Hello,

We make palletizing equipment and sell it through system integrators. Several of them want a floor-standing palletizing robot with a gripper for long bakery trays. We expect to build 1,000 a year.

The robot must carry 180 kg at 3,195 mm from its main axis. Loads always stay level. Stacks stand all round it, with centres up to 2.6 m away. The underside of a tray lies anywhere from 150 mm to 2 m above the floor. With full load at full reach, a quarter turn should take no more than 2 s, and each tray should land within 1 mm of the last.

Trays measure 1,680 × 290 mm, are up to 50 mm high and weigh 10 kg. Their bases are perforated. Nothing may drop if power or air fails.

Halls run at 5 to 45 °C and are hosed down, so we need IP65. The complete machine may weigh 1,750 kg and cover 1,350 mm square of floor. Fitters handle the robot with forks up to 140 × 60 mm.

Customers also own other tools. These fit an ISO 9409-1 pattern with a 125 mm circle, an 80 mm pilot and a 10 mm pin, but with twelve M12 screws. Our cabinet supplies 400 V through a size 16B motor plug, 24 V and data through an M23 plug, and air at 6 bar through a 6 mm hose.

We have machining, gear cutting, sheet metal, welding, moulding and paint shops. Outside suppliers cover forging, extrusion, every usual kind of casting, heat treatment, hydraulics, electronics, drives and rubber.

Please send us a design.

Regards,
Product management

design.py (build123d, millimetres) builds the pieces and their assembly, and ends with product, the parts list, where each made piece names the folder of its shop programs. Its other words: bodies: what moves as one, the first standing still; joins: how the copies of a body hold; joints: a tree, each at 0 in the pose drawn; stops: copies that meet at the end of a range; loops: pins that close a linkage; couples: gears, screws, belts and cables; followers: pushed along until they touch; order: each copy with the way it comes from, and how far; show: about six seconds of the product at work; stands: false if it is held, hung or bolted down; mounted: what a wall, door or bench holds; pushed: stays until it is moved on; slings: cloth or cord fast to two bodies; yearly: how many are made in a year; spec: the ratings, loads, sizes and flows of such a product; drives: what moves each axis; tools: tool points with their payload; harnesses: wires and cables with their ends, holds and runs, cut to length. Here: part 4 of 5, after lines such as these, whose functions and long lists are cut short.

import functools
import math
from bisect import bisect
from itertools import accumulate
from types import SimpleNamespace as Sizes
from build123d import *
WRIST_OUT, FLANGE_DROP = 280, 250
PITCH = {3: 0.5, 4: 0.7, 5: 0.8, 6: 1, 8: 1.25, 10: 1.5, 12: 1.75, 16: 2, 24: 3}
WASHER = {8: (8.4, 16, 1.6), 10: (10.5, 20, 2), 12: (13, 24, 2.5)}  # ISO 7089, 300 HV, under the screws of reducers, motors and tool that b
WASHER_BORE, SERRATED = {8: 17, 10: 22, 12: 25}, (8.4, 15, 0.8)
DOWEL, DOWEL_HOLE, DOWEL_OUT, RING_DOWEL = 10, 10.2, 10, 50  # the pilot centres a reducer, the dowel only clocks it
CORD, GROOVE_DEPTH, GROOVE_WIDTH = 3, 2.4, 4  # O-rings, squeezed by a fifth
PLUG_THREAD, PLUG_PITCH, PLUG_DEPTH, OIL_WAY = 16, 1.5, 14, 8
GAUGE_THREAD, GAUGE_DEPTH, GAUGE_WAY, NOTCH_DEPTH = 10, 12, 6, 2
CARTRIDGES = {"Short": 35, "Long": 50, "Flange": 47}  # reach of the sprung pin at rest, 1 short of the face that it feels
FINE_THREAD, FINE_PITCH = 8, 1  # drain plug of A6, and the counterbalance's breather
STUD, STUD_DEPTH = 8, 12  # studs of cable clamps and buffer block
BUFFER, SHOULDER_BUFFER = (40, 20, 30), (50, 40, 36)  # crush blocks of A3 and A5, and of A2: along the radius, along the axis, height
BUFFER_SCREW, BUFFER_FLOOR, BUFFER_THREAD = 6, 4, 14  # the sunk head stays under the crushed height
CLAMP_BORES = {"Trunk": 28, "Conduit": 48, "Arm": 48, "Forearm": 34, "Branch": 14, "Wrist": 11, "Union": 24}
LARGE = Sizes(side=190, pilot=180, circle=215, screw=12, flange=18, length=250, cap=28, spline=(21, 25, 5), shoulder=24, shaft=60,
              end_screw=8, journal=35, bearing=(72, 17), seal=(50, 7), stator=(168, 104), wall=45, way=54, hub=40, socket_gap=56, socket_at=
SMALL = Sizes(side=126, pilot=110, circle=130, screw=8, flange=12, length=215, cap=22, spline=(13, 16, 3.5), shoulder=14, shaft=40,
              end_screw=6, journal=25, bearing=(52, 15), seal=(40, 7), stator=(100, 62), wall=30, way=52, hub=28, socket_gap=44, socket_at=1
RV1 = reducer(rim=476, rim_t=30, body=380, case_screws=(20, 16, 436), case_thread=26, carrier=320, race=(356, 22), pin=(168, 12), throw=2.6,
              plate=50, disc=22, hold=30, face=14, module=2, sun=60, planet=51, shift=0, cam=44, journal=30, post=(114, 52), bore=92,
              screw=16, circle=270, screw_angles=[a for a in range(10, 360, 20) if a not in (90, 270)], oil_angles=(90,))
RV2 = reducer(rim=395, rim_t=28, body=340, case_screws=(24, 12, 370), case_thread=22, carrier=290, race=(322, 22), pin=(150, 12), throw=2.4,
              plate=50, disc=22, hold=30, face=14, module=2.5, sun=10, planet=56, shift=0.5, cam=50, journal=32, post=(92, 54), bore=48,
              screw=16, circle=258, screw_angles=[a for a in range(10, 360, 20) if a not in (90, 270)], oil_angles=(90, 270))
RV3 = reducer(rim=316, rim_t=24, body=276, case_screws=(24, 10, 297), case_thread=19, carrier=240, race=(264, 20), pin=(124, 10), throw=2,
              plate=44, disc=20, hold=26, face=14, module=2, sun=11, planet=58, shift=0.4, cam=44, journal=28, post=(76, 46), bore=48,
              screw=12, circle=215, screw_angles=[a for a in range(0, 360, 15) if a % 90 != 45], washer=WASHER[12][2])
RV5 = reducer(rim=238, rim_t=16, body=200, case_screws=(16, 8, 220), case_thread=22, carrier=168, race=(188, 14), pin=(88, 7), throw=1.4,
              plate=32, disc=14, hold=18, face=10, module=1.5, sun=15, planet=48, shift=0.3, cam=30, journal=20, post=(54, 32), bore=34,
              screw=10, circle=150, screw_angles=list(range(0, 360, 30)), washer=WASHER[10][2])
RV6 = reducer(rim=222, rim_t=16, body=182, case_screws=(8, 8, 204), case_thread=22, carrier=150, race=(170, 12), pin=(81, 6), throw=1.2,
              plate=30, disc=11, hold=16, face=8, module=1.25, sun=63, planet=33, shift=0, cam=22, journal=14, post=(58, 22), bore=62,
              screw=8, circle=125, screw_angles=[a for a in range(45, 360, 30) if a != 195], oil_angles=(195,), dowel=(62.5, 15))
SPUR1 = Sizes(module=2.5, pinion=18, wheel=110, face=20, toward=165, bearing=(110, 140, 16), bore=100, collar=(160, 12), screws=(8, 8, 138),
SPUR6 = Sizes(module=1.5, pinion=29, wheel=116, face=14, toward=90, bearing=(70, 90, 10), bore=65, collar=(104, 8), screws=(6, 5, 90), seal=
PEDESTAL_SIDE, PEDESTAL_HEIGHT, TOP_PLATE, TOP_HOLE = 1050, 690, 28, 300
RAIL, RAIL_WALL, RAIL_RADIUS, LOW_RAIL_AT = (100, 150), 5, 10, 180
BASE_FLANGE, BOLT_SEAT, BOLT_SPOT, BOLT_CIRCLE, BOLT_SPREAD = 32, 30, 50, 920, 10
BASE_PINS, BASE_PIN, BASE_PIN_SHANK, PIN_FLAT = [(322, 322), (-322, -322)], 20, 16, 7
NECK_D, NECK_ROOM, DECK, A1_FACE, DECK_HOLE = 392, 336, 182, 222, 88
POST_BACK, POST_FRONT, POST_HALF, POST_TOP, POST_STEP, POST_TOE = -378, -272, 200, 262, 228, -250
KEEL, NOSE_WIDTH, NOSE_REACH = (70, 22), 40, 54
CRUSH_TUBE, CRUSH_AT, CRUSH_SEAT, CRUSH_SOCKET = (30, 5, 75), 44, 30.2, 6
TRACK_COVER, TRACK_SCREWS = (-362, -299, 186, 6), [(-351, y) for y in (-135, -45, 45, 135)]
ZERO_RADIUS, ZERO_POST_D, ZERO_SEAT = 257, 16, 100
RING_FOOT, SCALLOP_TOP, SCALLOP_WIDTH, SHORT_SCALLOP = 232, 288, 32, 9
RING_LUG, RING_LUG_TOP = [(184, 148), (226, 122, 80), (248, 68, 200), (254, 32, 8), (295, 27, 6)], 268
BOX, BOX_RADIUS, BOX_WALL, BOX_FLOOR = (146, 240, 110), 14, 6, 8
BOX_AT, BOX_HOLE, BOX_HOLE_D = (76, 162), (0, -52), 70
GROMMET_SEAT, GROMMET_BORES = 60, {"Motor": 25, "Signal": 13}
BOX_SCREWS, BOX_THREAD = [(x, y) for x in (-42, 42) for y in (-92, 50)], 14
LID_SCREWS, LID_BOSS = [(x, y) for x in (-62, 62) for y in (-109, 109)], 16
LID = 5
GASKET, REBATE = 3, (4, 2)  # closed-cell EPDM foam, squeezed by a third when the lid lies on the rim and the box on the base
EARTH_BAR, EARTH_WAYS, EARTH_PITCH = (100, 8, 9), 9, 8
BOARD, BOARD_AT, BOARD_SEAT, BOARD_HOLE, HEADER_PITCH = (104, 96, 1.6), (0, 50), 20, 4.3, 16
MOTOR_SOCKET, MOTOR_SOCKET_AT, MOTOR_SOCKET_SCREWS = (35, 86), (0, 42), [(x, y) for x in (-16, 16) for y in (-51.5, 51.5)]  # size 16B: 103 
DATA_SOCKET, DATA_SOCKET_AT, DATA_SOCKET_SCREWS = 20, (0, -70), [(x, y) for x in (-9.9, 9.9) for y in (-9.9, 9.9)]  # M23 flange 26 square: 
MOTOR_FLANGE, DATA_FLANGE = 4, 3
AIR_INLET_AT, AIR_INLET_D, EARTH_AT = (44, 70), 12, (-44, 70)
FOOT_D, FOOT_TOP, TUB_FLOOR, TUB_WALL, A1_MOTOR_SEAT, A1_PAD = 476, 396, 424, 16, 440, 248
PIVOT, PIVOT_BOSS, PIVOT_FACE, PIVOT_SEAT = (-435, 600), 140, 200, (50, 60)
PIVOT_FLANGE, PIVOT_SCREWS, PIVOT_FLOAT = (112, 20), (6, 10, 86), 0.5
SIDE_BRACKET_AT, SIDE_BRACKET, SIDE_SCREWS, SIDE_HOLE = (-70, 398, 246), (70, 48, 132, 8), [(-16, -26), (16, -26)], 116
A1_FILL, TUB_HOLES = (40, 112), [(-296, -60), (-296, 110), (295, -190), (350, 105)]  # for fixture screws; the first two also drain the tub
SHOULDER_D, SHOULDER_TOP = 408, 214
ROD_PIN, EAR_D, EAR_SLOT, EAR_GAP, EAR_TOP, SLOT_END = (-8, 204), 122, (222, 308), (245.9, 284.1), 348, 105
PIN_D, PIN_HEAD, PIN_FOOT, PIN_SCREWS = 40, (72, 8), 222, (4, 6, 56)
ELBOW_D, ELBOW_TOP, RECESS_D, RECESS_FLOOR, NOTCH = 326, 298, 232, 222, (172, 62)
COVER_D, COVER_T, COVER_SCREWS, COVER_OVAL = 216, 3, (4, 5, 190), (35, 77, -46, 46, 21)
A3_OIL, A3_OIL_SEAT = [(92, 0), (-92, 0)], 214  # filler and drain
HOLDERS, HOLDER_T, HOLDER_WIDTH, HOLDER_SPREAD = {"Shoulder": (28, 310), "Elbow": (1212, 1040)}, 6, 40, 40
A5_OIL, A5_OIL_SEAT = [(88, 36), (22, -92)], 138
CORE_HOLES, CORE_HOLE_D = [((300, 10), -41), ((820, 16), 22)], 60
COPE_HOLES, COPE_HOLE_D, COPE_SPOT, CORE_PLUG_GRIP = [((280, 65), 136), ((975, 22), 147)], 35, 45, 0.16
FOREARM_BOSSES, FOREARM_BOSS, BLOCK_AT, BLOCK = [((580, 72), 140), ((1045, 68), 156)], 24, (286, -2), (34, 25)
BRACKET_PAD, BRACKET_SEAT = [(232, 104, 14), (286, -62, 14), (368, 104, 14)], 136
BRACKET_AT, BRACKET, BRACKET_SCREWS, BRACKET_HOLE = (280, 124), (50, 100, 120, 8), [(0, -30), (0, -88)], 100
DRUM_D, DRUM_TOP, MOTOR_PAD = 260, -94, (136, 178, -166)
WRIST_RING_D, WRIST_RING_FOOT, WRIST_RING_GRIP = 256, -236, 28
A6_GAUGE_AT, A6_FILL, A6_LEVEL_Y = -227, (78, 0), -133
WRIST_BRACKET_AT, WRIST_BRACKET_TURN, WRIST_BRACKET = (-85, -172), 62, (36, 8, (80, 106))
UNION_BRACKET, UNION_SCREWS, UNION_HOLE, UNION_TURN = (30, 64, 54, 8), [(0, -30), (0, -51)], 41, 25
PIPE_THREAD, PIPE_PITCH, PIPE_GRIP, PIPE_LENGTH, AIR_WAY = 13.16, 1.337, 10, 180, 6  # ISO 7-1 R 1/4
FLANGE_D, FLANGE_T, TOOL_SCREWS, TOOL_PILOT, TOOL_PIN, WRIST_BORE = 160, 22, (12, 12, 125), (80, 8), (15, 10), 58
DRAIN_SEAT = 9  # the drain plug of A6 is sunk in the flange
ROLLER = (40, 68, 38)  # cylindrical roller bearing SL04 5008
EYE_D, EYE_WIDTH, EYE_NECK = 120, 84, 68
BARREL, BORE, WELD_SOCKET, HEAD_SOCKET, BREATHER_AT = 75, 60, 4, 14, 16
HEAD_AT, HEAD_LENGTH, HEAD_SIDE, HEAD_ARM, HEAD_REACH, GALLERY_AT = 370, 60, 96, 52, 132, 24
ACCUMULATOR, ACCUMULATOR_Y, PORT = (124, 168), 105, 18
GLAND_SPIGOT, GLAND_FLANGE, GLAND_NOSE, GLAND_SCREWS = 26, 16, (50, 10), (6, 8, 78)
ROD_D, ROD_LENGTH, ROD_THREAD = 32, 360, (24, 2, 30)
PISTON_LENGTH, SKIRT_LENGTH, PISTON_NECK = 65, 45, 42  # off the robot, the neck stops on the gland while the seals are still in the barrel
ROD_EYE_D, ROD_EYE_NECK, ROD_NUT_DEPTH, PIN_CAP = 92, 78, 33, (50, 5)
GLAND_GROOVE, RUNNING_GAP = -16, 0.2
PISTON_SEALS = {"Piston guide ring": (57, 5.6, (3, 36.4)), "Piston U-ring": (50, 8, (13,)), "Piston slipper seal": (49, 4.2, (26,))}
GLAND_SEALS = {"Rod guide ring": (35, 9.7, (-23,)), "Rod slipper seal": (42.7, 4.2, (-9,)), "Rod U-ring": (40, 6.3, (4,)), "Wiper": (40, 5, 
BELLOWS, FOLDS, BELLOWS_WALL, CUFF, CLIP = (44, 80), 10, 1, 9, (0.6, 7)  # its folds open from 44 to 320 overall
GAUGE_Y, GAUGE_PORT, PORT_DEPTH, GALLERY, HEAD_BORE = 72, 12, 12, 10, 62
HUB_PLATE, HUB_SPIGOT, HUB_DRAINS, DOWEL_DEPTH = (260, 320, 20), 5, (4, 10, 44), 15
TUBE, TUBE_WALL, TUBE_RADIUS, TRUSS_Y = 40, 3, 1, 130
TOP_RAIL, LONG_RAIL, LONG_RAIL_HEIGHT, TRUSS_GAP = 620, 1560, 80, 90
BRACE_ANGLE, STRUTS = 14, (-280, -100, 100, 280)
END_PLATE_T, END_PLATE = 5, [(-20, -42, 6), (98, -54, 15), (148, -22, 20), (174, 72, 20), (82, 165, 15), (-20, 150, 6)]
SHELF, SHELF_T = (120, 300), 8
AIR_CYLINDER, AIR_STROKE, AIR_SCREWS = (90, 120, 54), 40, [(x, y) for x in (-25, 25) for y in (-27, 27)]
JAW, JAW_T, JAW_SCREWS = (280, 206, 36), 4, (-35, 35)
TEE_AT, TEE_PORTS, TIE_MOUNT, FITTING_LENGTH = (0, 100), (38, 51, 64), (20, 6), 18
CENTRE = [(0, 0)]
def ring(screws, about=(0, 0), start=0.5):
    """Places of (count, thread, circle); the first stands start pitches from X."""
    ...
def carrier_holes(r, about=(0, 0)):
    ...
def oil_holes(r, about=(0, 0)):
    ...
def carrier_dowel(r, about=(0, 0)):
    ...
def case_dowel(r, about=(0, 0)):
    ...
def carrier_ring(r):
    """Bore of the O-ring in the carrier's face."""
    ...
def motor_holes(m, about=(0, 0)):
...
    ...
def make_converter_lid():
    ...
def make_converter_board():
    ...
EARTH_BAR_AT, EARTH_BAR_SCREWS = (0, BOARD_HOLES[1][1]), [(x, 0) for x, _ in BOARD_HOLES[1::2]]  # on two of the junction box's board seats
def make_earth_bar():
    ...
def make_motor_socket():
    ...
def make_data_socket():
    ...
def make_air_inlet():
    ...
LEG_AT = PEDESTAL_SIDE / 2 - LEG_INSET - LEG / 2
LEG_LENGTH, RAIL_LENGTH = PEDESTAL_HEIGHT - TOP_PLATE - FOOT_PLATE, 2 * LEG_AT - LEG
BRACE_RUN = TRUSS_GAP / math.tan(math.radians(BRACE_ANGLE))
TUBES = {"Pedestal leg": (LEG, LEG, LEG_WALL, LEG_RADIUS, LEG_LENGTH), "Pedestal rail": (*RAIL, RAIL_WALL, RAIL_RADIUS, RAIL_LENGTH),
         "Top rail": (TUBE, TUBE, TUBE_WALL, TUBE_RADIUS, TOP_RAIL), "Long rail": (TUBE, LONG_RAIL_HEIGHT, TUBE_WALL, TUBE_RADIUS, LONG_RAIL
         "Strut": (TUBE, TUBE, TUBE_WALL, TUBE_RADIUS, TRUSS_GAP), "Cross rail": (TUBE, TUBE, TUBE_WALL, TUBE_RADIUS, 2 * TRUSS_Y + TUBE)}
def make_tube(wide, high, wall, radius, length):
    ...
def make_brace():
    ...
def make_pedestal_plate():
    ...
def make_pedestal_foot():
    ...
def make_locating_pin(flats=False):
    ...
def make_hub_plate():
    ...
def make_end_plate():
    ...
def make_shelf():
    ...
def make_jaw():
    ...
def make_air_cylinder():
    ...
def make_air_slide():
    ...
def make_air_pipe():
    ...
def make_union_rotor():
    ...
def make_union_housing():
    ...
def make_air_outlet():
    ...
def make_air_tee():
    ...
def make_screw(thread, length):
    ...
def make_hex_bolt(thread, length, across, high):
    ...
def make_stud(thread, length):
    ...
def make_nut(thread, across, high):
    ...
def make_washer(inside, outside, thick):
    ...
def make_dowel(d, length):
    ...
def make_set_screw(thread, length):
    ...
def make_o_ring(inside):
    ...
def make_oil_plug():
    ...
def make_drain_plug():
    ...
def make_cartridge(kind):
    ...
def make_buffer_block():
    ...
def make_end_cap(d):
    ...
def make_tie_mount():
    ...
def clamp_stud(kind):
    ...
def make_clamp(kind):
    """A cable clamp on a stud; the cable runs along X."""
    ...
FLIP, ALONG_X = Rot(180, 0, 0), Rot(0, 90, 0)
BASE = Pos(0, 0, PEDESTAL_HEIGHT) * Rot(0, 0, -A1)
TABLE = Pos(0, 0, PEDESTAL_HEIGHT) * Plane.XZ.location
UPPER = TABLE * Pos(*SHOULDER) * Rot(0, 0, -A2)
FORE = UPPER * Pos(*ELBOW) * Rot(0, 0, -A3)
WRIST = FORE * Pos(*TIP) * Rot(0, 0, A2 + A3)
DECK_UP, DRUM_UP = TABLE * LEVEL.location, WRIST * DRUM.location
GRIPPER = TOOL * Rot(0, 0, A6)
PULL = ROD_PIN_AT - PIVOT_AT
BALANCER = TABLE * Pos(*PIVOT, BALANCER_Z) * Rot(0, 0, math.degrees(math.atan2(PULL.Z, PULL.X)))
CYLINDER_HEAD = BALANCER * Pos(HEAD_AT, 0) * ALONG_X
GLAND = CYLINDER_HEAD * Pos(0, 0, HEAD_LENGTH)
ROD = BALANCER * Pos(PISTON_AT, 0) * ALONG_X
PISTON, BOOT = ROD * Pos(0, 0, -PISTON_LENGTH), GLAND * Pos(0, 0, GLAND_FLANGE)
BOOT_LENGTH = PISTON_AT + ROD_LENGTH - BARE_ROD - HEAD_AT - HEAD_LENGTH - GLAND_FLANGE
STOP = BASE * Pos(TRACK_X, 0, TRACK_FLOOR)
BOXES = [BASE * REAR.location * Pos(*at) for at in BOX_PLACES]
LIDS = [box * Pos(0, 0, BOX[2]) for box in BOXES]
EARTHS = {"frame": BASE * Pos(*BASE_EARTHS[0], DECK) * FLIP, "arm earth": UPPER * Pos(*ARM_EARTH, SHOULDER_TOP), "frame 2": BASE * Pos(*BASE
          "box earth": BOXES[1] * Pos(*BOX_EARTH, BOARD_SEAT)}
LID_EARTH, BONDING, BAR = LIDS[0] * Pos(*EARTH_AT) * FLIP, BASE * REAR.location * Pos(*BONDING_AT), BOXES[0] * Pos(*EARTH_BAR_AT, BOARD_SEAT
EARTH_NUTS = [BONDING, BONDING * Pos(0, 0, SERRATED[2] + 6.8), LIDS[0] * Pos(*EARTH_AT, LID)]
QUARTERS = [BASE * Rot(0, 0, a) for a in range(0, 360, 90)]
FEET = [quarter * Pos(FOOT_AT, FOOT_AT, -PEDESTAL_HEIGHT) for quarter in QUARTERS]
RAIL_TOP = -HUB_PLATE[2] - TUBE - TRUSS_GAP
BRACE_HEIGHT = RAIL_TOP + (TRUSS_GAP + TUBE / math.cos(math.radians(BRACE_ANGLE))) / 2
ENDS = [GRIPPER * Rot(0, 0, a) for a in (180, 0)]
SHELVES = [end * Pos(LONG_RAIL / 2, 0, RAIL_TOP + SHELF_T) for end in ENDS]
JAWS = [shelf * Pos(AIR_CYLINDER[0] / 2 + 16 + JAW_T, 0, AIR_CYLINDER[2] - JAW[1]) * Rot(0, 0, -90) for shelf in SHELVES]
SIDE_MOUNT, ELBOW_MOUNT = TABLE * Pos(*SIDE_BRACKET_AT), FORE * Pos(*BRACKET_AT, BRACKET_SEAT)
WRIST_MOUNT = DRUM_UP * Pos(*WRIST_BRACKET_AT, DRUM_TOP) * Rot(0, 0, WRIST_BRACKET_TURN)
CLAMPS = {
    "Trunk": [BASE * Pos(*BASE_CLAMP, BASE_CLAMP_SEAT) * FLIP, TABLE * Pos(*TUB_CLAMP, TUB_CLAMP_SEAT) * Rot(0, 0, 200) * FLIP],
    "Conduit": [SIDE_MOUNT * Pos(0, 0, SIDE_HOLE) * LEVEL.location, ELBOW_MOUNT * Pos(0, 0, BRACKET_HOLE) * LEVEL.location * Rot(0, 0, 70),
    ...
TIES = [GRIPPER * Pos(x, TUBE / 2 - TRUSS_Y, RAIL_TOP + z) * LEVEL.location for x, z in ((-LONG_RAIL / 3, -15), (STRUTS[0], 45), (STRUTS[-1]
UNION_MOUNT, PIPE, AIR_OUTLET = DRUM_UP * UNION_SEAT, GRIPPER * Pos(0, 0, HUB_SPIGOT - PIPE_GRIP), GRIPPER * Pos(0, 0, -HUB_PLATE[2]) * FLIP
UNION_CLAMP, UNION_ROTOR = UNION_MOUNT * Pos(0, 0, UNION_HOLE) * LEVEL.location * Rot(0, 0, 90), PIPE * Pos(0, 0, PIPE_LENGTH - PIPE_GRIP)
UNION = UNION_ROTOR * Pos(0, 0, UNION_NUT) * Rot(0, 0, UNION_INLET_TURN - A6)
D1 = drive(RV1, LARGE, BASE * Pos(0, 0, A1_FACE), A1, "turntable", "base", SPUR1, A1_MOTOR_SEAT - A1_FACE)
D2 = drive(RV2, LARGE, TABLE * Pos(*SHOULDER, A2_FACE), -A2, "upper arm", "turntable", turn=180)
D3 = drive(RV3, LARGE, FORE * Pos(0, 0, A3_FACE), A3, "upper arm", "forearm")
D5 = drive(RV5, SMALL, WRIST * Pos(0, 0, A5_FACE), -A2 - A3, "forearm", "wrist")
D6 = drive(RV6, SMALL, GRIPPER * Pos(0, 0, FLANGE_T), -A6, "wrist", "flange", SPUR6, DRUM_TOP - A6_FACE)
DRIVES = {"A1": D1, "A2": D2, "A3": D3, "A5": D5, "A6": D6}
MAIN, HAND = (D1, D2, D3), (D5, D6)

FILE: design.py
def each(piece, places):
    return [place * piece for place in places]


def spots(frame, points, z, flip=False):
    return [frame * Pos(*point, z) * (FLIP if flip else Pos()) for point in points]


def case_screws(d):
    return spots(d.shell, ring(d.r.case_screws), d.r.seat - d.r.rim_t, True)


def carrier_screws(d, grip=None):
    return spots(d.at, carrier_holes(d.r), -(grip or screw_grip(d.r, d.m)) - d.r.washer, True)


def carrier_washers(d):
    return spots(d.at, carrier_holes(d.r), -screw_grip(d.r, d.m), True)


def seal_places(name):
    frame, seals = (PISTON, PISTON_SEALS) if name in PISTON_SEALS else (GLAND, GLAND_SEALS)
    return [frame * Pos(0, 0, z) for z in seals[name][2]]


def over_washers(places, washer=SERRATED):
    return [place * Pos(0, 0, washer[2]) for place in places]


def motor_washers(drives):
    return [place for d in drives for place in spots(d.motor, motor_holes(d.m), -d.m.flange, True)]


def motor_bearings(drives):
    return [d.motor * Pos(0, 0, z) for d in drives for z in (motor_stations(d.m)[0], motor_stations(d.m)[2] - d.m.bearing[1])]


GALLERY_ENDS = [CYLINDER_HEAD * Pos(0, side * HEAD_REACH, GALLERY_AT) * Rot(-90 * side, 0, 0) for side in (1, -1)]
OIL_PLUGS = [*spots(BASE, oil_holes(RV1), DECK, True), *spots(DECK_UP, [A1_FILL], A1_MOTOR_SEAT), *spots(D2.at, oil_holes(RV2), -LARGE.wall, True),
             *spots(UPPER * Pos(*ELBOW), A3_OIL, A3_OIL_SEAT), *spots(FORE * Pos(*TIP), A5_OIL, A5_OIL_SEAT),
             *spots(DRUM_UP, [A6_FILL], DRUM_TOP), WRIST * Pos(WRIST_OUT, A6_LEVEL_Y, DRUM_D / 2 - 6), GALLERY_ENDS[0]]
DOWELS = [*(place for d in DRIVES.values() for place in spots(d.at, carrier_dowel(d.r), -DOWEL_OUT)),
          *(place for d in (D2, D3, D5) for place in spots(d.shell, case_dowel(d.r), d.r.seat - DOWEL_OUT))]
RING_DOWELS = [place for d in (D1, D6) for place in spots(d.shell, case_dowel(d.r), d.r.seat + DOWEL_OUT - RING_DOWEL)]
SHOULDER_BUFFERS = [TABLE * CHEEK_BUFFER.location, UPPER * ARM_BUFFER.location]
BUFFERS = [*(FORE * flank.location for flank in A3_BUFFERS), *(WRIST * flank.location for flank in A5_BUFFERS)]
TOOL_WASHERS = spots(GRIPPER, ring(TOOL_SCREWS, start=0), -HUB_PLATE[2], True)
ROLLERS = [BALANCER * Pos(x, 0, -ROLLER[2] / 2) for x in (0, PULL.length)]

if __name__ == "__main__":
    assembly = Compound(children=[
        *each(make_pedestal_foot(), FEET),  # Pedestal foot
        *each(make_tube(*TUBES["Pedestal leg"]), [q * Pos(LEG_AT, LEG_AT, -TOP_PLATE - LEG_LENGTH / 2) * ALONG_X for q in QUARTERS]),  # Pedestal leg

        *each(make_tube(*TUBES["Pedestal rail"]), [q * Pos(0, LEG_AT + 10, z) for z in (LOW_RAIL_AT - PEDESTAL_HEIGHT, -TOP_PLATE - RAIL[1] / 2) for q in QUARTERS]),  # Pedestal rail
        BASE * Pos(0, 0, -TOP_PLATE) * make_pedestal_plate(),  # Pedestal plate-1
        BASE * Pos(*BASE_PINS[0]) * make_locating_pin(),  # Round pin-1
        BASE * Pos(*BASE_PINS[1]) * Rot(0, 0, 45) * make_locating_pin(flats=True),  # Flat pin-1
        BASE * make_base(),  # Base-1
        *each(make_washer(25, 44, 4), spots(BASE, BASE_BOLTS, BOLT_SEAT)),  # Base washer
        *each(make_hex_bolt(24, 60, 36, 15), spots(BASE, BASE_BOLTS, BOLT_SEAT + 4)),  # Base bolt
        STOP * make_trailing_stop(),  # Trailing stop-1
        *each(make_crush_tube(), [STOP * Pos(0, side * (NOSE_WIDTH / 2 - CRUSH_SOCKET), CRUSH_AT) * Rot(-90 * side, 0, 0) for side in (-1, 1)]),  # Crush tube
        BASE * Pos(0, 0, POST_TOP) * make_track_cover(),  # Track cover-1
        *each(make_screw(8, 20), spots(BASE, TRACK_SCREWS, POST_TOP + TRACK_COVER[3])),  # Track screw
        BASE * Pos(ZERO_RADIUS, 0, ZERO_SEAT) * make_zero_post(),  # Zero post-1
        DECK_UP * make_stop_ring(),  # Stop ring-1
        TABLE * make_turntable(),  # Turntable-1
        UPPER * make_upper_arm(),  # Upper arm-1
        UPPER * Pos(*ELBOW, RECESS_FLOOR) * make_elbow_cover(),  # Elbow cover-1
        *each(make_screw(5, 10), spots(UPPER, ring(COVER_SCREWS, ELBOW), RECESS_FLOOR + COVER_T)),  # Cover screw
        FORE * make_forearm(),  # Forearm-1
        WRIST * make_wrist_housing(),  # Wrist housing-1
        DRUM_UP * make_wrist_ring(),  # Wrist ring-1
        GRIPPER * make_tool_flange(),  # Tool flange-1
        D1.shell * make_reducer_case(RV1),  # A1 case-1
        D1.at * make_carrier(RV1),  # A1 carrier-1
        D1.at * make_end_carrier(RV1, SPUR1),  # A1 end carrier-1
        *each(make_main_bearing(RV1), D1.bearings),  # A1 main bearing
        D1.seal * make_reducer_seal(RV1),  # A1 lip seal-1
        *each(make_cycloid_disc(RV1), D1.discs),  # A1 cycloid disc
        *each(make_crank(RV1), D1.cranks),  # A1 crank
        D1.sun * make_centre_gear(RV1, SPUR1),  # A1 input gear-1
        D1.centre_bearings[0] * make_unit_bearing(*SPUR1.bearing),  # A1 centre bearing-1
        D1.centre_bearings[1] * make_bearing_ring(SPUR1.bearing, False),  # A1 inner ring-1
        D1.centre_bearings[1] * make_bearing_ring(SPUR1.bearing, True),  # A1 outer ring-1
        D1.sun * Pos(0, 0, wheel_foot(RV1, SPUR1)) * make_wheel(SPUR1),  # A1 wheel-1
        *each(make_screw(8, 20), spots(D1.sun, ring(SPUR1.screws), wheel_foot(RV1, SPUR1) + SPUR1.face - SPUR1.screws[1] - 1)),  # A1 wheel screw
        D1.rotor * make_pinion(SPUR1, LARGE),  # A1 pinion-1
        D1.at * make_guard_tube(*GUARD1),  # A1 guard tube-1
        D1.centre_bearings[1] * Pos(0, 0, SPUR1.bearing[2]) * make_wave_spring(SPUR1),  # A1 wave spring-1
        D1.at * Pos(0, 0, tube_seal(RV1, SPUR1) + SPUR1.seal[1]) * FLIP * make_tube_seal(RV1, SPUR1),  # A1 tube seal-1
        *each(make_screw(16, 90), spots(DECK_UP, ring(RV1.case_screws), SCALLOP_TOP, True)),  # A1 case screw
        *each(make_screw(16, 60), carrier_screws(D1, A1_FACE - DECK)),  # A1 carrier screw
        D1.case_ring * make_o_ring(RV1.body - 5),  # A1 case O-ring-1
        D1.carrier_ring * make_o_ring(carrier_ring(RV1)),  # A1 carrier O-ring-1
        D2.shell * make_reducer_case(RV2, NOTCHES["A2"]),  # A2 case-1
        D2.at * make_carrier(RV2),  # A2 carrier-1
        D2.at * make_end_carrier(RV2),  # A2 end carrier-1
        *each(make_main_bearing(RV2), D2.bearings),  # A2 main bearing
        D2.seal * make_reducer_seal(RV2),  # A2 lip seal-1
        *each(make_cycloid_disc(RV2), D2.discs),  # A2 cycloid disc
        *each(make_crank(RV2), D2.cranks),  # A2 crank
        D2.sun * make_input_gear(RV2, LARGE),  # A2 input gear-1
        *each(make_screw(12, 45), case_screws(D2)),  # A2 case screw
        *each(make_screw(16, 50), carrier_screws(D2)),  # A2 carrier screw
        D2.case_ring * make_o_ring(RV2.body - 5),  # A2 case O-ring-1
        D2.carrier_ring * make_o_ring(carrier_ring(RV2)),  # A2 carrier O-ring-1
        D3.shell * make_reducer_case(RV3, NOTCHES["A3"]),  # A3 case-1
        D3.at * make_carrier(RV3),  # A3 carrier-1
        D3.at * make_end_carrier(RV3),  # A3 end carrier-1
        *each(make_main_bearing(RV3), D3.bearings),  # A3 main bearing
        D3.seal * make_reducer_seal(RV3),  # A3 lip seal-1
        *each(make_cycloid_disc(RV3), D3.discs),  # A3 cycloid disc
        *each(make_crank(RV3), D3.cranks),  # A3 crank
        D3.sun * make_input_gear(RV3, LARGE),  # A3 input gear-1
        *each(make_screw(10, 40), case_screws(D3)),  # A3 case screw
        *each(make_washer(*WASHER[12]), carrier_washers(D3)),  # A3 washer
        *each(make_screw(12, 50), carrier_screws(D3)),  # A3 carrier screw
        D3.case_ring * make_o_ring(RV3.body - 5),  # A3 case O-ring-1
        D3.carrier_ring * make_o_ring(carrier_ring(RV3)),  # A3 carrier O-ring-1
        D5.shell * make_reducer_case(RV5, NOTCHES["A5"]),  # A5 case-1
        D5.at * make_carrier(RV5),  # A5 carrier-1
        D5.at * make_end_carrier(RV5),  # A5 end carrier-1
        *each(make_main_bearing(RV5), D5.bearings),  # A5 main bearing
        D5.seal * make_reducer_seal(RV5),  # A5 lip seal-1
        *each(make_cycloid_disc(RV5), D5.discs),  # A5 cycloid disc
        *each(make_crank(RV5), D5.cranks),  # A5 crank
        D5.sun * make_input_gear(RV5, SMALL),  # A5 input gear-1
        *each(make_screw(8, 35), case_screws(D5)),  # A5 case screw
        *each(make_washer(*WASHER[10]), carrier_washers(D5)),  # A5 washer
        *each(make_screw(10, 35), carrier_screws(D5)),  # A5 carrier screw
        D5.case_ring * make_o_ring(RV5.body - 5),  # A5 case O-ring-1
        D5.carrier_ring * make_o_ring(carrier_ring(RV5)),  # A5 carrier O-ring-1
        D6.shell * make_reducer_case(RV6),  # A6 case-1
        D6.at * make_carrier(RV6),  # A6 carrier-1
        D6.at * make_end_carrier(RV6, SPUR6),  # A6 end carrier-1
        *each(make_main_bearing(RV6), D6.bearings),  # A6 main bearing
        D6.seal * make_reducer_seal(RV6),  # A6 lip seal-1
        *each(make_cycloid_disc(RV6), D6.discs),  # A6 cycloid disc
        *each(make_crank(RV6), D6.cranks),  # A6 crank
        D6.sun * make_centre_gear(RV6, SPUR6),  # A6 input gear-1
        D6.centre_bearings[0] * make_unit_bearing(*SPUR6.bearing),  # A6 centre bearing-1
        D6.centre_bearings[1] * make_bearing_ring(SPUR6.bearing, False),  # A6 inner ring-1
        D6.centre_bearings[1] * make_bearing_ring(SPUR6.bearing, True),  # A6 outer ring-1
        D6.sun * Pos(0, 0, wheel_foot(RV6, SPUR6)) * make_wheel(SPUR6),  # A6 wheel-1
        *each(make_screw(5, 16), spots(D6.sun, ring(SPUR6.screws), wheel_foot(RV6, SPUR6) + SPUR6.face - SPUR6.screws[1] - 1)),  # A6 wheel screw
        D6.rotor * make_pinion(SPUR6, SMALL),  # A6 pinion-1
        D6.at * make_guard_tube(*GUARD6),  # A6 guard tube-1
        D6.centre_bearings[1] * Pos(0, 0, SPUR6.bearing[2]) * make_wave_spring(SPUR6),  # A6 wave spring-1
        D6.at * Pos(0, 0, tube_seal(RV6, SPUR6) + SPUR6.seal[1]) * FLIP * make_tube_seal(RV6, SPUR6),  # A6 tube seal-1
        *each(make_washer(*WASHER[8]), spots(DRUM_UP, ring(RV6.case_screws), WRIST_RING_SEAT, True)),  # A6 washer
        *each(make_screw(8, 65), spots(DRUM_UP, ring(RV6.case_screws), WRIST_RING_SEAT - WASHER[8][2], True)),  # A6 case screw
        *each(make_screw(8, 25), carrier_screws(D6, FLANGE_T - RV6.screw - 1)),  # A6 carrier screw
        D6.case_ring * make_o_ring(RV6.body - 5),  # A6 case O-ring-1
        D6.carrier_ring * make_o_ring(carrier_ring(RV6)),  # A6 carrier O-ring-1
        *each(make_o_ring(OIL_WAY + 2), [place for d in (D1, D2, D6) for place in spots(d.at, oil_holes(d.r), GROOVE_DEPTH / 2)]),  # Port O-ring
        *each(make_dowel(DOWEL, 2 * DOWEL_OUT), DOWELS),  # Dowel
        *each(make_dowel(DOWEL, RING_DOWEL), RING_DOWELS),  # Ring dowel
        *each(make_set_screw(6, 8), [d.set_screw for d in (D2, D3, D5)]),  # Set screw
        *each(make_motor_housing(LARGE), [d.motor for d in MAIN]),  # Main motor
        *each(make_stator(LARGE), [d.motor for d in MAIN]),  # Main stator
        *each(make_brake(LARGE), [d.motor for d in MAIN]),  # Main brake
        *each(make_resolver(LARGE), [d.motor for d in MAIN]),  # Main resolver
        *each(make_rotor(LARGE), [d.rotor for d in MAIN]),  # Main rotor
        *each(make_unit_bearing(LARGE.journal, *LARGE.bearing), motor_bearings(MAIN)),  # Main motor bearing
        *each(make_motor_seal(LARGE), [d.motor for d in MAIN]),  # Main shaft seal
        *each(make_o_ring(LARGE.pilot), [d.motor * Pos(0, 0, -GROOVE_DEPTH / 2) for d in MAIN]),  # Main motor O-ring
        *each(make_washer(*WASHER[12]), motor_washers(MAIN)),  # Main motor washer
        *each(make_screw(12, 45), over_washers(motor_washers(MAIN), WASHER[12])),  # Main motor screw
        D1.rotor * Pos(0, 0, LARGE.shaft + 2) * make_washer(8.4, 23, 4),  # A1 pinion washer-1
        D1.rotor * Pos(0, 0, LARGE.shaft + 6) * make_screw(8, 20),  # A1 pinion screw-1
        *each(make_motor_housing(SMALL), [d.motor for d in HAND]),  # Wrist motor
        *each(make_stator(SMALL), [d.motor for d in HAND]),  # Wrist stator
        *each(make_brake(SMALL), [d.motor for d in HAND]),  # Wrist brake
        *each(make_resolver(SMALL), [d.motor for d in HAND]),  # Wrist resolver
        *each(make_rotor(SMALL), [d.rotor for d in HAND]),  # Wrist rotor
        *each(make_unit_bearing(SMALL.journal, *SMALL.bearing), motor_bearings(HAND)),  # Wrist motor bearing
        *each(make_motor_seal(SMALL), [d.motor for d in HAND]),  # Wrist shaft seal
        *each(make_o_ring(SMALL.pilot), [d.motor * Pos(0, 0, -GROOVE_DEPTH / 2) for d in HAND]),  # Wrist motor O-ring
        *each(make_washer(*WASHER[8]), motor_washers(HAND)),  # Wrist motor washer
        *each(make_screw(8, 30), over_washers(motor_washers(HAND), WASHER[8])),  # Wrist motor screw
        D6.rotor * Pos(0, 0, SMALL.shaft + 2) * make_washer(6.4, 17, 3),  # A6 pinion washer-1
        D6.rotor * Pos(0, 0, SMALL.shaft + 5) * make_screw(6, 16),  # A6 pinion screw-1
        *each(make_oil_plug(), OIL_PLUGS),  # Oil plug
        GRIPPER * Pos(*oil_holes(RV6)[0], DRAIN_SEAT) * FLIP * make_drain_plug(),  # Drain plug-1
        *each(make_buffer(*SHOULDER_BUFFER), SHOULDER_BUFFERS),  # Shoulder buffer
        *each(make_buffer(*BUFFER), BUFFERS),  # Buffer
        *each(make_screw(BUFFER_SCREW, 16), [place * Pos(0, 0, BUFFER_FLOOR) for place in SHOULDER_BUFFERS + BUFFERS]),  # Buffer screw
        FORE * Pos(*BLOCK_AT, BRACKET_SEAT) * make_buffer_block(),  # Buffer block-1
        *each(make_cartridge("Short"), [DECK_UP * Pos(ZERO_RADIUS, 0, RING_LUG_TOP), *spots(WRIST, [A5_GAUGE], A5_FACE - SMALL.wall, True)]),  # Short cartridge
        *each(make_cartridge("Long"), [*spots(TABLE, [A2_GAUGE], A2_FACE - LARGE.wall, True), *spots(FORE, [A3_GAUGE], A3_FACE - LARGE.wall, True)]),  # Long cartridge
        DRUM_UP * Pos(WRIST_RING_D / 2, 0, A6_GAUGE_AT) * ALONG_X * make_cartridge("Flange"),  # Flange cartridge-1
        *each(make_end_cap(CORE_HOLE_D), [FORE * Pos(*at, top) * FLIP for at, top in CORE_HOLES]),  # Core cap
        *each(make_end_cap(COPE_HOLE_D + CORE_PLUG_GRIP), [FORE * Pos(*at, top) for at, top in COPE_HOLES]),  # Core plug
        BALANCER * make_cylinder_eye(),  # Cylinder eye-1
        BALANCER * Pos(EYE_NECK - WELD_SOCKET, 0) * ALONG_X * make_cylinder_barrel(),  # Cylinder barrel-1
        CYLINDER_HEAD * make_cylinder_head(),  # Cylinder head-1
        GLAND * make_gland(),  # Gland-1
        *each(make_screw(8, 25), spots(GLAND, ring(GLAND_SCREWS), GLAND_FLANGE - 6)),  # Gland screw
        GLAND * Pos(0, 0, GLAND_GROOVE + GROOVE_WIDTH / 2) * make_o_ring(HEAD_BORE - 5),  # Gland O-ring-1
        PISTON * make_piston(),  # Piston-1
        *each(make_seal("Piston guide ring"), seal_places("Piston guide ring")),  # Piston guide ring
        *each(make_seal("Piston U-ring"), seal_places("Piston U-ring")),  # Piston U-ring
        *each(make_seal("Piston slipper seal"), seal_places("Piston slipper seal")),  # Piston slipper seal
        *each(make_seal("Rod guide ring"), seal_places("Rod guide ring")),  # Rod guide ring
        *each(make_seal("Rod slipper seal"), seal_places("Rod slipper seal")),  # Rod slipper seal
        *each(make_seal("Rod U-ring"), seal_places("Rod U-ring")),  # Rod U-ring
        *each(make_seal("Wiper"), seal_places("Wiper")),  # Wiper
        ROD * make_piston_rod(),  # Piston rod-1
        BALANCER * Pos(PULL.length, 0) * Rot(0, 0, 180) * make_rod_eye(),  # Rod eye-1
        BOOT * make_bellows(BOOT_LENGTH),  # Bellows-1
        BOOT * Pos(0, 0, 1) * make_ear_clip(CUFFS[0]),  # Gland clip-1
        BOOT * Pos(0, 0, BOOT_LENGTH - CUFF) * make_ear_clip(CUFFS[1]),  # Rod clip-1
        GALLERY_ENDS[1] * make_bursting_disc(),  # Bursting disc-1
        BALANCER * Pos(EYE_NECK - WELD_SOCKET + BREATHER_AT, -BARREL / 2) * Rot(90, 0, 0) * make_breather(),  # Breather-1
        *each(make_accumulator(), spots(CYLINDER_HEAD, PORTS, 0, True)),  # Accumulator
        CYLINDER_HEAD * Pos(-HEAD_ARM / 2, *GAUGE_PORTS[0]) * Rot(0, -90, 0) * make_pressure_gauge(),  # Pressure gauge-1
        CYLINDER_HEAD * Pos(-HEAD_ARM / 2, *GAUGE_PORTS[1]) * Rot(0, -90, 0) * make_fill_valve(),  # Fill valve-1
        *each(make_bearing_ring(ROLLER, False), ROLLERS),  # Roller inner ring
        *each(make_bearing_ring(ROLLER, True), ROLLERS),  # Roller outer ring
        TABLE * Pos(*PIVOT, PIVOT_FACE - PIVOT_SEAT[1]) * make_pivot_pin(),  # Pivot pin-1
        *each(make_screw(10, 25), spots(TABLE, ring(PIVOT_SCREWS, PIVOT), PIVOT_FACE - PIVOT_SEAT[1] + PIVOT_HEADS)),  # Pivot screw
        BALANCER * Pos(0, 0, ROLLER[2] / 2 + PIVOT_FLOAT) * make_pin_cap(),  # Pin cap-1
        BALANCER * Pos(0, 0, ROLLER[2] / 2 + PIVOT_FLOAT + PIN_CAP[1]) * make_screw(10, 20),  # Cap screw-1
        BALANCER * Pos(0, 0, EYE_WIDTH / 2) * make_end_cap(ROLLER[1]),  # Eye cap-1
        UPPER * Pos(*ROD_PIN, EAR_TOP - PIN_HEAD[1]) * make_rod_pin(),  # Rod pin-1
        *each(make_screw(6, 16), spots(UPPER, ring(PIN_SCREWS, ROD_PIN), EAR_TOP)),  # Rod pin screw
        *each(make_box(), BOXES),  # Box
        BOXES[0] * Pos(*BOX_HOLE) * make_grommet("Motor"),  # Motor grommet-1
        BOXES[1] * Pos(*BOX_HOLE) * make_grommet("Signal"),  # Signal grommet-1
        *each(make_floor_gasket(), BOXES),  # Floor gasket
        *each(make_screw(6, 20), [place for box in BOXES for place in spots(box, BOX_SCREWS, BOX_FLOOR)]),  # Box screw
        *each(make_lid_gasket(), [lid * Pos(0, 0, -REBATE[1]) for lid in LIDS]),  # Lid gasket
        LIDS[0] * make_junction_lid(),  # Junction lid-1
        LIDS[1] * make_converter_lid(),  # Converter lid-1
        *each(make_screw(5, 16), [place for lid in LIDS for place in spots(lid, LID_SCREWS, LID)]),  # Lid screw
        BOXES[1] * Pos(*BOARD_AT, BOARD_SEAT) * make_converter_board(),  # Converter board-1
        *each(make_screw(4, 10), spots(BOXES[1], BOARD_HOLES, BOARD_SEAT + BOARD[2])),  # Board screw
        LIDS[0] * Pos(*MOTOR_SOCKET_AT, LID) * make_motor_socket(),  # Motor socket-1
        LIDS[1] * Pos(*DATA_SOCKET_AT, LID) * make_data_socket(),  # Data socket-1
        *each(make_screw(4, 10), spots(LIDS[0], MOTOR_SOCKET_HOLES, LID + MOTOR_FLANGE)),  # Socket screw
        *each(make_screw(3, 8), spots(LIDS[1], DATA_SOCKET_HOLES, LID + DATA_FLANGE)),  # Data socket screw
        LIDS[0] * Pos(*AIR_INLET_AT, LID) * make_air_inlet(),  # Air inlet-1
        *each(make_washer(*SERRATED), [*EARTHS.values(), LID_EARTH, *EARTH_NUTS]),  # Earth washer
        *each(make_screw(8, 10), over_washers(EARTHS.values())),  # Earth screw
        *each(make_hex_bolt(8, 16, 13, 5.3), over_washers([LID_EARTH])),  # Lid stud
        BONDING * Pos(0, 0, 35 - STUD_DEPTH) * make_stud(8, 35),  # Earth stud-1
        BAR * make_earth_bar(),  # Earth bar-1
        *each(make_screw(4, 16), spots(BAR, EARTH_BAR_SCREWS, EARTH_BAR[2])),  # Earth bar screw
        *each(make_nut(8, 13, 6.8), over_washers(EARTH_NUTS)),  # Earth nut
        SIDE_MOUNT * make_angle_bracket(SIDE_BRACKET, SIDE_SCREWS, SIDE_HOLE),  # Side bracket-1
        ELBOW_MOUNT * make_angle_bracket(BRACKET, BRACKET_SCREWS, BRACKET_HOLE),  # Elbow bracket-1
        WRIST_MOUNT * make_wrist_bracket(),  # Wrist bracket-1
        UNION_MOUNT * make_angle_bracket(UNION_BRACKET, UNION_SCREWS, UNION_HOLE),  # Union bracket-1
        *each(make_screw(8, 20), [*spots(SIDE_MOUNT, SIDE_SCREWS, SIDE_BRACKET[3]), *spots(ELBOW_MOUNT, BRACKET_SCREWS, BRACKET[3]),
                                  *spots(DRUM_UP, wrist_bracket_holes(), DRUM_TOP + WRIST_BRACKET[1]), *spots(UNION_MOUNT, UNION_SCREWS, UNION_BRACKET[3])]),  # Bracket screw
        *each(make_clamp("Trunk"), CLAMPS["Trunk"]),  # Trunk clamp
        *each(make_clamp("Conduit"), CLAMPS["Conduit"]),  # Conduit clamp
        *each(make_clamp("Arm"), CLAMPS["Arm"]),  # Arm clamp
        UPPER * Pos(0, 0, SHOULDER_TOP) * make_holder("Shoulder"),  # Shoulder holder-1
        UPPER * Pos(0, 0, SHOULDER_TOP) * make_holder("Elbow"),  # Elbow holder-1
        *each(make_screw(8, 16), spots(UPPER, ARM_THREADS[:4], SHOULDER_TOP + HOLDER_T)),  # Holder screw
        *each(make_clamp("Forearm"), CLAMPS["Forearm"]),  # Forearm clamp
        *each(make_clamp("Branch"), CLAMPS["Branch"]),  # Branch clamp
        CLAMPS["Wrist"][0] * make_clamp("Wrist"),  # Wrist clamp-1
        UNION_CLAMP * make_clamp("Union"),  # Union clamp-1
        UNION * make_union_housing(),  # Union housing-1
        UNION_ROTOR * make_union_rotor(),  # Union rotor-1
        PIPE * make_air_pipe(),  # Air pipe-1
        AIR_OUTLET * make_air_outlet(),  # Air outlet-1
        *each(make_tie_mount(), TIES),  # Tie mount
        GRIPPER * make_hub_plate(),  # Hub plate-1
        *each(make_washer(*WASHER[12]), TOOL_WASHERS),  # Tool washer
        *each(make_screw(12, 40), over_washers(TOOL_WASHERS, WASHER[12])),  # Tool screw
        GRIPPER * Pos(*TOOL_PIN_AT, 1 - DOWEL_DEPTH) * make_dowel(TOOL_PIN[1], 24),  # Tool dowel-1
        *each(make_tube(*TUBES["Top rail"]), spots(GRIPPER, [(0, -TRUSS_Y), (0, TRUSS_Y)], -HUB_PLATE[2] - TUBE / 2)),  # Top rail
        *each(make_tube(*TUBES["Long rail"]), spots(GRIPPER, [(0, -TRUSS_Y), (0, TRUSS_Y)], RAIL_TOP - LONG_RAIL_HEIGHT / 2)),  # Long rail
        *each(make_tube(*TUBES["Strut"]), [GRIPPER * Pos(x, y, RAIL_TOP + TRUSS_GAP / 2) * ALONG_X for y in (-TRUSS_Y, TRUSS_Y) for x in STRUTS]),  # Strut
        *each(make_tube(*TUBES["Cross rail"]), [end * Pos((TOP_RAIL + TUBE) / 2 + BRACE_RUN, 0, RAIL_TOP + TUBE / 2) * Rot(0, 0, 90) for end in ENDS]),  # Cross rail
        *each(make_brace(), [end * Pos((TOP_RAIL + BRACE_RUN) / 2, y, BRACE_HEIGHT) * Rot(0, BRACE_ANGLE, 0) for end in ENDS for y in (-TRUSS_Y, TRUSS_Y)]),  # Brace

        *each(make_end_plate(), [end * Pos(LONG_RAIL / 2, y, RAIL_TOP - LONG_RAIL_HEIGHT) * Rot(90, 0, 0) for end in ENDS for y in (-SHELF[1] / 2, SHELF[1] / 2 + END_PLATE_T)]),  # End plate
        *each(make_shelf(), [shelf * Pos(0, 0, -SHELF_T) for shelf in SHELVES]),  # Shelf
        *each(make_air_cylinder(), SHELVES),  # Air cylinder
        *each(make_air_slide(), SHELVES),  # Air slide
        *each(make_screw(6, 65), [place for shelf in SHELVES for place in spots(shelf, AIR_SCREWS, AIR_CYLINDER[2])]),  # Air cylinder screw
        *each(make_jaw(), JAWS),  # Jaw
        *each(make_screw(8, 16), [jaw * Pos(x, 0, JAW[1] - AIR_CYLINDER[2] / 2) * Rot(-90, 0, 0) for jaw in JAWS for x in JAW_SCREWS]),  # Jaw screw
        SHELVES[0] * Pos(*TEE_AT) * make_air_tee(),  # Air tee-1
    ])


# ================================================================ parts list
ORANGE, BLACK, GREY, IVORY = "#d96f3c paint", "#1b1c1f paint", "#85858a paint", "#e6dcc3 plastic"
IRON, CAST_ALLOY, ALLOY, SHEET_ALLOY = "ductile iron", "aluminium A356", "aluminium 6061-T6", "aluminium 5052-H32"
MILD, S355, TEMPERED, C45, CASE_STEEL = "mild steel S235", "structural steel S355", "alloy steel 42CrMo4", "steel C45", "case-hardening steel 16MnCr5"


def thread(d, start, end, male=False, pitch=None):
    return {"male": male, "d": d, "pitch": pitch or PITCH[d], "from": list(start), "to": list(end)}


def threads(d, points, z0, z1):
    return [thread(d, (*point, z0), (*point, z1)) for point in points]


def stud(d, length, pitch=None):
    return [thread(d, (0, 0, 0), (0, 0, -length), True, pitch)]


def bought(name, material, finish, grams, **more):
    return {"bought": name, "material": material, "finish": finish, "grams": grams, **more}


# The iron is EN-GJS-500-7. The foundry solution treats and ages its A356 castings to T6 before they are milled; 42CrMo4 is bought hardened and tempered
MADE = [
    (IRON, BLACK, "Base"), (IRON, ORANGE, "Stop ring", "Turntable", "Upper arm"), (CAST_ALLOY, ORANGE, "Forearm", "Wrist housing"), (CAST_ALLOY, BLACK, "Box"),
    (ALLOY, ORANGE, "Wrist ring"), (SHEET_ALLOY, ORANGE, "Elbow cover"), (SHEET_ALLOY, BLACK, "Junction lid", "Converter lid"),
    (TEMPERED, "blackened steel", "Tool flange", "Pivot pin", "Rod pin", "Trailing stop"), (TEMPERED, "chrome", "Piston rod"), (TEMPERED, "steel", "A1 wheel", "A6 wheel"),
    (CASE_STEEL, "steel", "A1 pinion", "A6 pinion"), (C45, "blackened steel", "A1 guard tube", "A6 guard tube", "Round pin", "Flat pin"), ("stainless steel 303", "stainless steel", "Zero post"),
    (S355, BLACK, "Cylinder eye", "Cylinder barrel", "Cylinder head", "Rod eye"), (IRON, "blackened steel", "Gland"), (IRON, "steel", "Piston"),
    (MILD, BLACK, "Pedestal foot", "Pedestal leg", "Pedestal rail", "Pedestal plate", "Track cover", "Side bracket", "Wrist bracket"), (MILD, "zinc steel", "Elbow bracket", "Pin cap", "Jaw"),
    (ALLOY, GREY, "Hub plate", "Top rail", "Long rail", "Strut", "Cross rail", "Brace", "Shelf", "End plate"),
    ("foam", "black rubber", "Floor gasket", "Lid gasket"), ("FR4", "green plastic", "Converter board"),
    (MILD, "zinc steel", "Crush tube", "Shoulder holder", "Elbow holder"), (MILD, BLACK, "Union bracket"), ("PA6", IVORY, "Buffer", "Shoulder buffer"),
]
pieces = {name: {"folder": name.lower().replace(" ", "_"), "material": material, "finish": finish} for material, finish, *names in MADE for name in names}
pieces["Piston rod"]["threads"] = [thread(24, (0, 0, z), (0, 0, z + way * ROD_THREAD[2]), True, ROD_THREAD[1]) for z, way in ((0, -1), (ROD_LENGTH, 1))]
pieces["Piston"]["threads"] = [thread(24, (0, 0, PISTON_LENGTH), (0, 0, PISTON_LENGTH - ROD_NUT_DEPTH), pitch=ROD_THREAD[1])]
pieces["Rod eye"]["threads"] = [thread(24, (ROD_EYE_NECK, 0, 0), (ROD_EYE_NECK - ROD_NUT_DEPTH, 0, 0), pitch=ROD_THREAD[1])]
pieces["Zero post"]["threads"] = stud(STUD, 11)
pieces["Base"]["threads"] = threads(STUD, [(ZERO_RADIUS, 0)], ZERO_SEAT, ZERO_SEAT - STUD_DEPTH)

# Screws of reducers, gland and pivot are class 12.9, the other socket screws 10.9. Those of reducers, motors and tool that bear on aluminium or enter it
# are drawn only to 48 kN (M12), 34 kN (M10) and 22 kN (M8): 160 MPa under their washers. In the aluminium castings the reducers' screws have
# 2.4 diameters of thread and the motors' 2, which strip at over twice that load. Piston and rod eye are drawn onto the rod with 300 N m, 62 kN, against its flats.
# The buffers' screws only keep their blocks in place and get 0.5 N m, 12 MPa on the PA6. The earth's screws are locked by serrated washers.
# All other threads are set with locking compound, which also seals those through the lids; it is not listed as a join
SCREWS = {"Track": "8x20", "Cover": "5x10", "Earth": "8x10", "Holder": "8x16", "A1 wheel": "8x20", "A6 wheel": "5x16", "A1 pinion": "8x20", "A6 pinion": "6x16",
          "A1 case": "16x90", "A2 case": "12x45", "A3 case": "10x40", "A5 case": "8x35", "A6 case": "8x65",
          "A1 carrier": "16x60", "A2 carrier": "16x50", "A3 carrier": "12x50", "A5 carrier": "10x35", "A6 carrier": "8x25",
          "Main motor": "12x45", "Wrist motor": "8x30", "Gland": "8x25", "Pivot": "10x25", "Cap": "10x20", "Rod pin": "6x16", "Box": "6x20", "Lid": "5x16",
          "Board": "4x10", "Socket": "4x10", "Data socket": "3x8", "Bracket": "8x20", "Tool": "12x40", "Air cylinder": "6x65", "Jaw": "8x16", "Buffer": "6x16", "Earth bar": "4x16"}
O_RINGS = {"Port": OIL_WAY + 2, "Main motor": LARGE.pilot, "Wrist motor": SMALL.pilot, "Gland": HEAD_BORE - 5,
           **{f"{axis} case": d.r.body - 5 for axis, d in DRIVES.items()}, **{f"{axis} carrier": carrier_ring(d.r) for axis, d in DRIVES.items()}}
pieces |= {f"{name} screw": {"bought": f"ISO4762 M{size}", "finish": "blackened steel"} for name, size in SCREWS.items()}
pieces |= {f"{name} O-ring": {"bought": f"ORING {size}x{CORD}", "material": "rubber NBR"} for name, size in O_RINGS.items()}
pieces["Gland O-ring"]["material"] = "rubber NBR 90 Shore A"
pieces |= {f"{kind} clamp": bought(f"split cable clamp {size} with rubber lining and M8 stud", "steel", "zinc steel", 2 * size + 20, threads=stud(STUD, clamp_stud(kind))) for kind, size in CLAMP_BORES.items()}
pieces |= {f"{kind} cartridge": bought(f"zeroing gauge cartridge M10, sprung pin, reach {reach}, stroke 8", "steel", "zinc steel", 26, threads=stud(GAUGE_THREAD, 10)) for kind, reach in CARTRIDGES.items()}
pieces |= {f"{kind} grommet": bought(f"split multi-cable grommet for a {GROMMET_SEAT} hole, bundle {size}", "rubber EPDM", "black rubber", 40) for kind, size in GROMMET_BORES.items()}
AIR_UNIT, ROLLER_UNIT = "guided air cylinder, bore 40, stroke 40, 6 bar, return spring 420 to 520 N", "sealed cylindrical roller bearing SL04 5008, 40x68x38"
UNION_UNIT = "rotary union for air on ball bearings, one way, 10 bar, push-in inlet for 6 mm hose, rotor Rp 1/4"
pieces |= {
    "Base bolt": {"bought": "ISO4017 M24x60"}, "Base washer": {"bought": "ISO7089 M24"}, "Set screw": {"bought": "ISO4026 M6x8"},
    "Earth stud": {"bought": "ROD M8x35"}, "Lid stud": {"bought": "ISO4017 M8x16"}, "Earth nut": {"bought": "ISO4032 M8"}, "Tool dowel": {"bought": "ISO2338 10x24"},
    "Dowel": {"bought": "ISO2338 10x20"}, "Ring dowel": {"bought": "ISO2338 10x50"}, "Earth washer": bought("serrated lock washer DIN 6798 A 8.4", "steel", "zinc steel", 1),
    "A3 washer": {"bought": "ISO7089 M12"}, "A5 washer": {"bought": "ISO7089 M10"}, "A6 washer": {"bought": "ISO7089 M8"},
    "Main motor washer": {"bought": "ISO7089 M12"}, "Wrist motor washer": {"bought": "ISO7089 M8"}, "Tool washer": {"bought": "ISO7089 M12"},
    "Earth bar": bought(f"tinned brass earth bar, {EARTH_WAYS} screw terminals to 10 mm2, 63 A", "brass", "nickel", 55),
    "A1 pinion washer": bought("hardened clamping washer DIN 6340 8.4", "steel", "blackened steel", 11), "A6 pinion washer": bought("hardened clamping washer DIN 6340 6.4", "steel", "blackened steel", 5),
    "Oil plug": bought("magnetic screw plug DIN 908 M16x1.5 with bonded seal", "steel", "blackened steel", 25, threads=stud(PLUG_THREAD, 12, PLUG_PITCH)),
    "Buffer block": bought("polyurethane block buffer 34x34x25 with M8 stud", "TPU", IVORY, 45, threads=stud(STUD, 10)),
    "Drain plug": bought("screw plug DIN 908 M8x1 with bonded seal", "steel", "blackened steel", 5, threads=stud(FINE_THREAD, 8, FINE_PITCH)),
    "Core cap": bought("sealing end cap 60x8", "rubber NBR", "black rubber", 15), "Eye cap": bought("sealing end cap 68x8", "rubber NBR", "black rubber", 20),
    "Core plug": bought(f"cup core plug DIN 443 {COPE_HOLE_D}", "aluminium", ORANGE, 8),
    "Accumulator": bought("hydraulic diaphragm accumulator 0.95 l, 330 bar, nitrogen at 116 bar", "steel", BLACK, 4000, threads=stud(PORT, PORT_DEPTH - 1, PLUG_PITCH)),
    "Pressure gauge": bought("pressure gauge 63, 0 to 400 bar", "stainless steel", "#e8e6df paint", 200, threads=stud(GAUGE_PORT, PORT_DEPTH - 1, PLUG_PITCH)),
    "Fill valve": bought("hydraulic test and fill coupling M12x1.5", "steel", "zinc steel", 70, threads=stud(GAUGE_PORT, PORT_DEPTH - 1, PLUG_PITCH)),
    "Bursting disc": bought("bursting disc fitting M16x1.5, 265 bar", "stainless steel", "stainless steel", 40, threads=stud(PLUG_THREAD, 12, PLUG_PITCH)),
    "Breather": bought("sintered bronze breather M8x1", "brass", "brass", 7, threads=stud(FINE_THREAD, 6, FINE_PITCH)),
    "Bellows": bought("rod bellows with two screened vents, cuffs 50 and 32, 44 to 320 long", "rubber NBR", "black rubber", 90),
    "Gland clip": bought("stepless ear clip 54", "stainless steel", "stainless steel", 6), "Rod clip": bought("stepless ear clip 36", "stainless steel", "stainless steel", 4),
    "Piston guide ring": bought("bronze-filled PTFE guide strip 5.6x1.5, cut for a 60 bore", "PTFE", "brown plastic", 4, flexible=True),
    "Rod guide ring": bought("bronze-filled PTFE guide strip 9.7x1.5, cut for a 32 rod", "PTFE", "brown plastic", 4, flexible=True),
    "Piston slipper seal": bought("PTFE slipper seal on NBR ring, ISO 7425-1 60x49x4.2, 400 bar", "rubber NBR", "black rubber", 7),
    "Rod slipper seal": bought("PTFE slipper seal on NBR ring, ISO 7425-2 32x42.7x4.2, 400 bar", "rubber NBR", "black rubber", 5),
    "Piston U-ring": bought("polyurethane U-ring ISO 5597 60x50x8, 400 bar", "TPU", "blue plastic", 6),
    "Rod U-ring": bought("polyurethane U-ring ISO 5597 32x40x6.3, 400 bar", "TPU", "blue plastic", 4),
    "Wiper": bought("polyurethane wiper ISO 6195 A 32x40x5", "TPU", "blue plastic", 3),
    "Roller inner ring": bought(ROLLER_UNIT, "bearing steel", "steel", 220), "Roller outer ring": bought(ROLLER_UNIT, "bearing steel", "steel", 340),
    "Motor socket": bought("modular heavy-duty bulkhead socket 16B with flange gasket, 25 contacts of 40 A and 10 A and a leading earth contact, 500 V", "aluminium", "#9a9da1 paint", 260),
    "Data socket": bought("M23 flange socket with gasket, 12 poles", "brass", "nickel", 70),
    "Air inlet": bought("push-in bulkhead fitting for 6 mm hose, M12", "brass", "nickel", 25, threads=stud(AIR_INLET_D, 12)),
    "Air cylinder": bought(AIR_UNIT, "aluminium", "aluminium", 1300),
    "Air slide": bought(AIR_UNIT, "steel", "steel", 950, threads=[thread(8, (AIR_CYLINDER[0] / 2 + 16, y, AIR_CYLINDER[2] / 2), (AIR_CYLINDER[0] / 2 + 3, y, AIR_CYLINDER[2] / 2)) for y in JAW_SCREWS]),
    "Union housing": bought(UNION_UNIT, "aluminium", BLACK, 55),
    "Union rotor": bought(UNION_UNIT, "steel", "blackened steel", 50, threads=[thread(PIPE_THREAD, (0, 0, 0), (0, 0, PIPE_GRIP + 2), pitch=PIPE_PITCH)]),
    "Air pipe": bought(f"pipe nipple EN 10241 R 1/4 x {PIPE_LENGTH}", "steel", "zinc steel", 105,
                       threads=[thread(PIPE_THREAD, (0, 0, z), (0, 0, z + PIPE_GRIP + 2), True, PIPE_PITCH) for z in (0, PIPE_LENGTH - PIPE_GRIP - 2)]),
    "Air outlet": bought("push-in fitting for 6 mm hose, R 1/4", "brass", "nickel", 20, threads=stud(PIPE_THREAD, PIPE_GRIP, PIPE_PITCH)),
    "Tie mount": bought("self-adhesive cable tie mount 20x20", "PA6", "black plastic", 1),
    "Air tee": bought("push-in manifold with three ports for 6 mm hose and M8 stud", "PBT", "black plastic", 25, threads=stud(STUD, 8)),
}

# Servo motors: 400 V, resolver, temperature sensor and 24 V spring brake
MOTORS = {"Main": (LARGE, "AC servo motor 5.5 kW, 36 N m at stall, 108 peak, 4500 rpm, with brake, resolver and shaft seal", (6500, 10500, 6000, 3000, 300, 290, 10)),
          "Wrist": (SMALL, "AC servo motor 2.3 kW, 11 N m at stall, 35 peak, 4500 rpm, with brake, resolver and shaft seal", (2600, 4200, 2400, 1200, 110, 130, 8))}
MOTOR_PARTS = [("motor", "aluminium", "#222428 paint"), ("stator", "electrical steel", "copper"), ("rotor", "steel", "steel"),
               ("brake", "steel", "blackened steel"), ("resolver", "steel", "brass"), ("motor bearing", "bearing steel", "steel"), ("shaft seal", "rubber FKM", "black rubber")]
for size, (m, unit, weights) in MOTORS.items():
    pieces |= {f"{size} {part}": bought(unit, material, finish, grams) for (part, material, finish), grams in zip(MOTOR_PARTS, weights)}
    pieces[f"{size} rotor"]["threads"] = threads(m.end_screw, CENTRE, m.shaft, m.shaft - 20)

REDUCER_PARTS = {"case": 1, "carrier": 1, "end carrier": 1, "main bearing": 2, "lip seal": 1, "cycloid disc": 2, "crank": 3, "input gear": 1}
REDUCERS = {"A1": ("hollow cycloidal reducer, size 320, 35:1", (31000, 27000, 14000, 3400, 200, 11000, 1700, 2300)),
            "A2": ("cycloidal reducer, size 700, 224:1, with zeroing notch", (19000, 24000, 13000, 2800, 170, 8300, 2500, 970)),
            "A3": ("cycloidal reducer, size 500, 211:1, with zeroing notch", (9800, 14000, 7300, 1600, 120, 4900, 1800, 850)),
            "A5": ("cycloidal reducer, size 160, 128:1, with zeroing notch", (4600, 5100, 2500, 640, 81, 1700, 560, 470)),
            "A6": ("hollow cycloidal reducer, size 50, 22:1", (3700, 3100, 1300, 480, 72, 1100, 190, 620))}
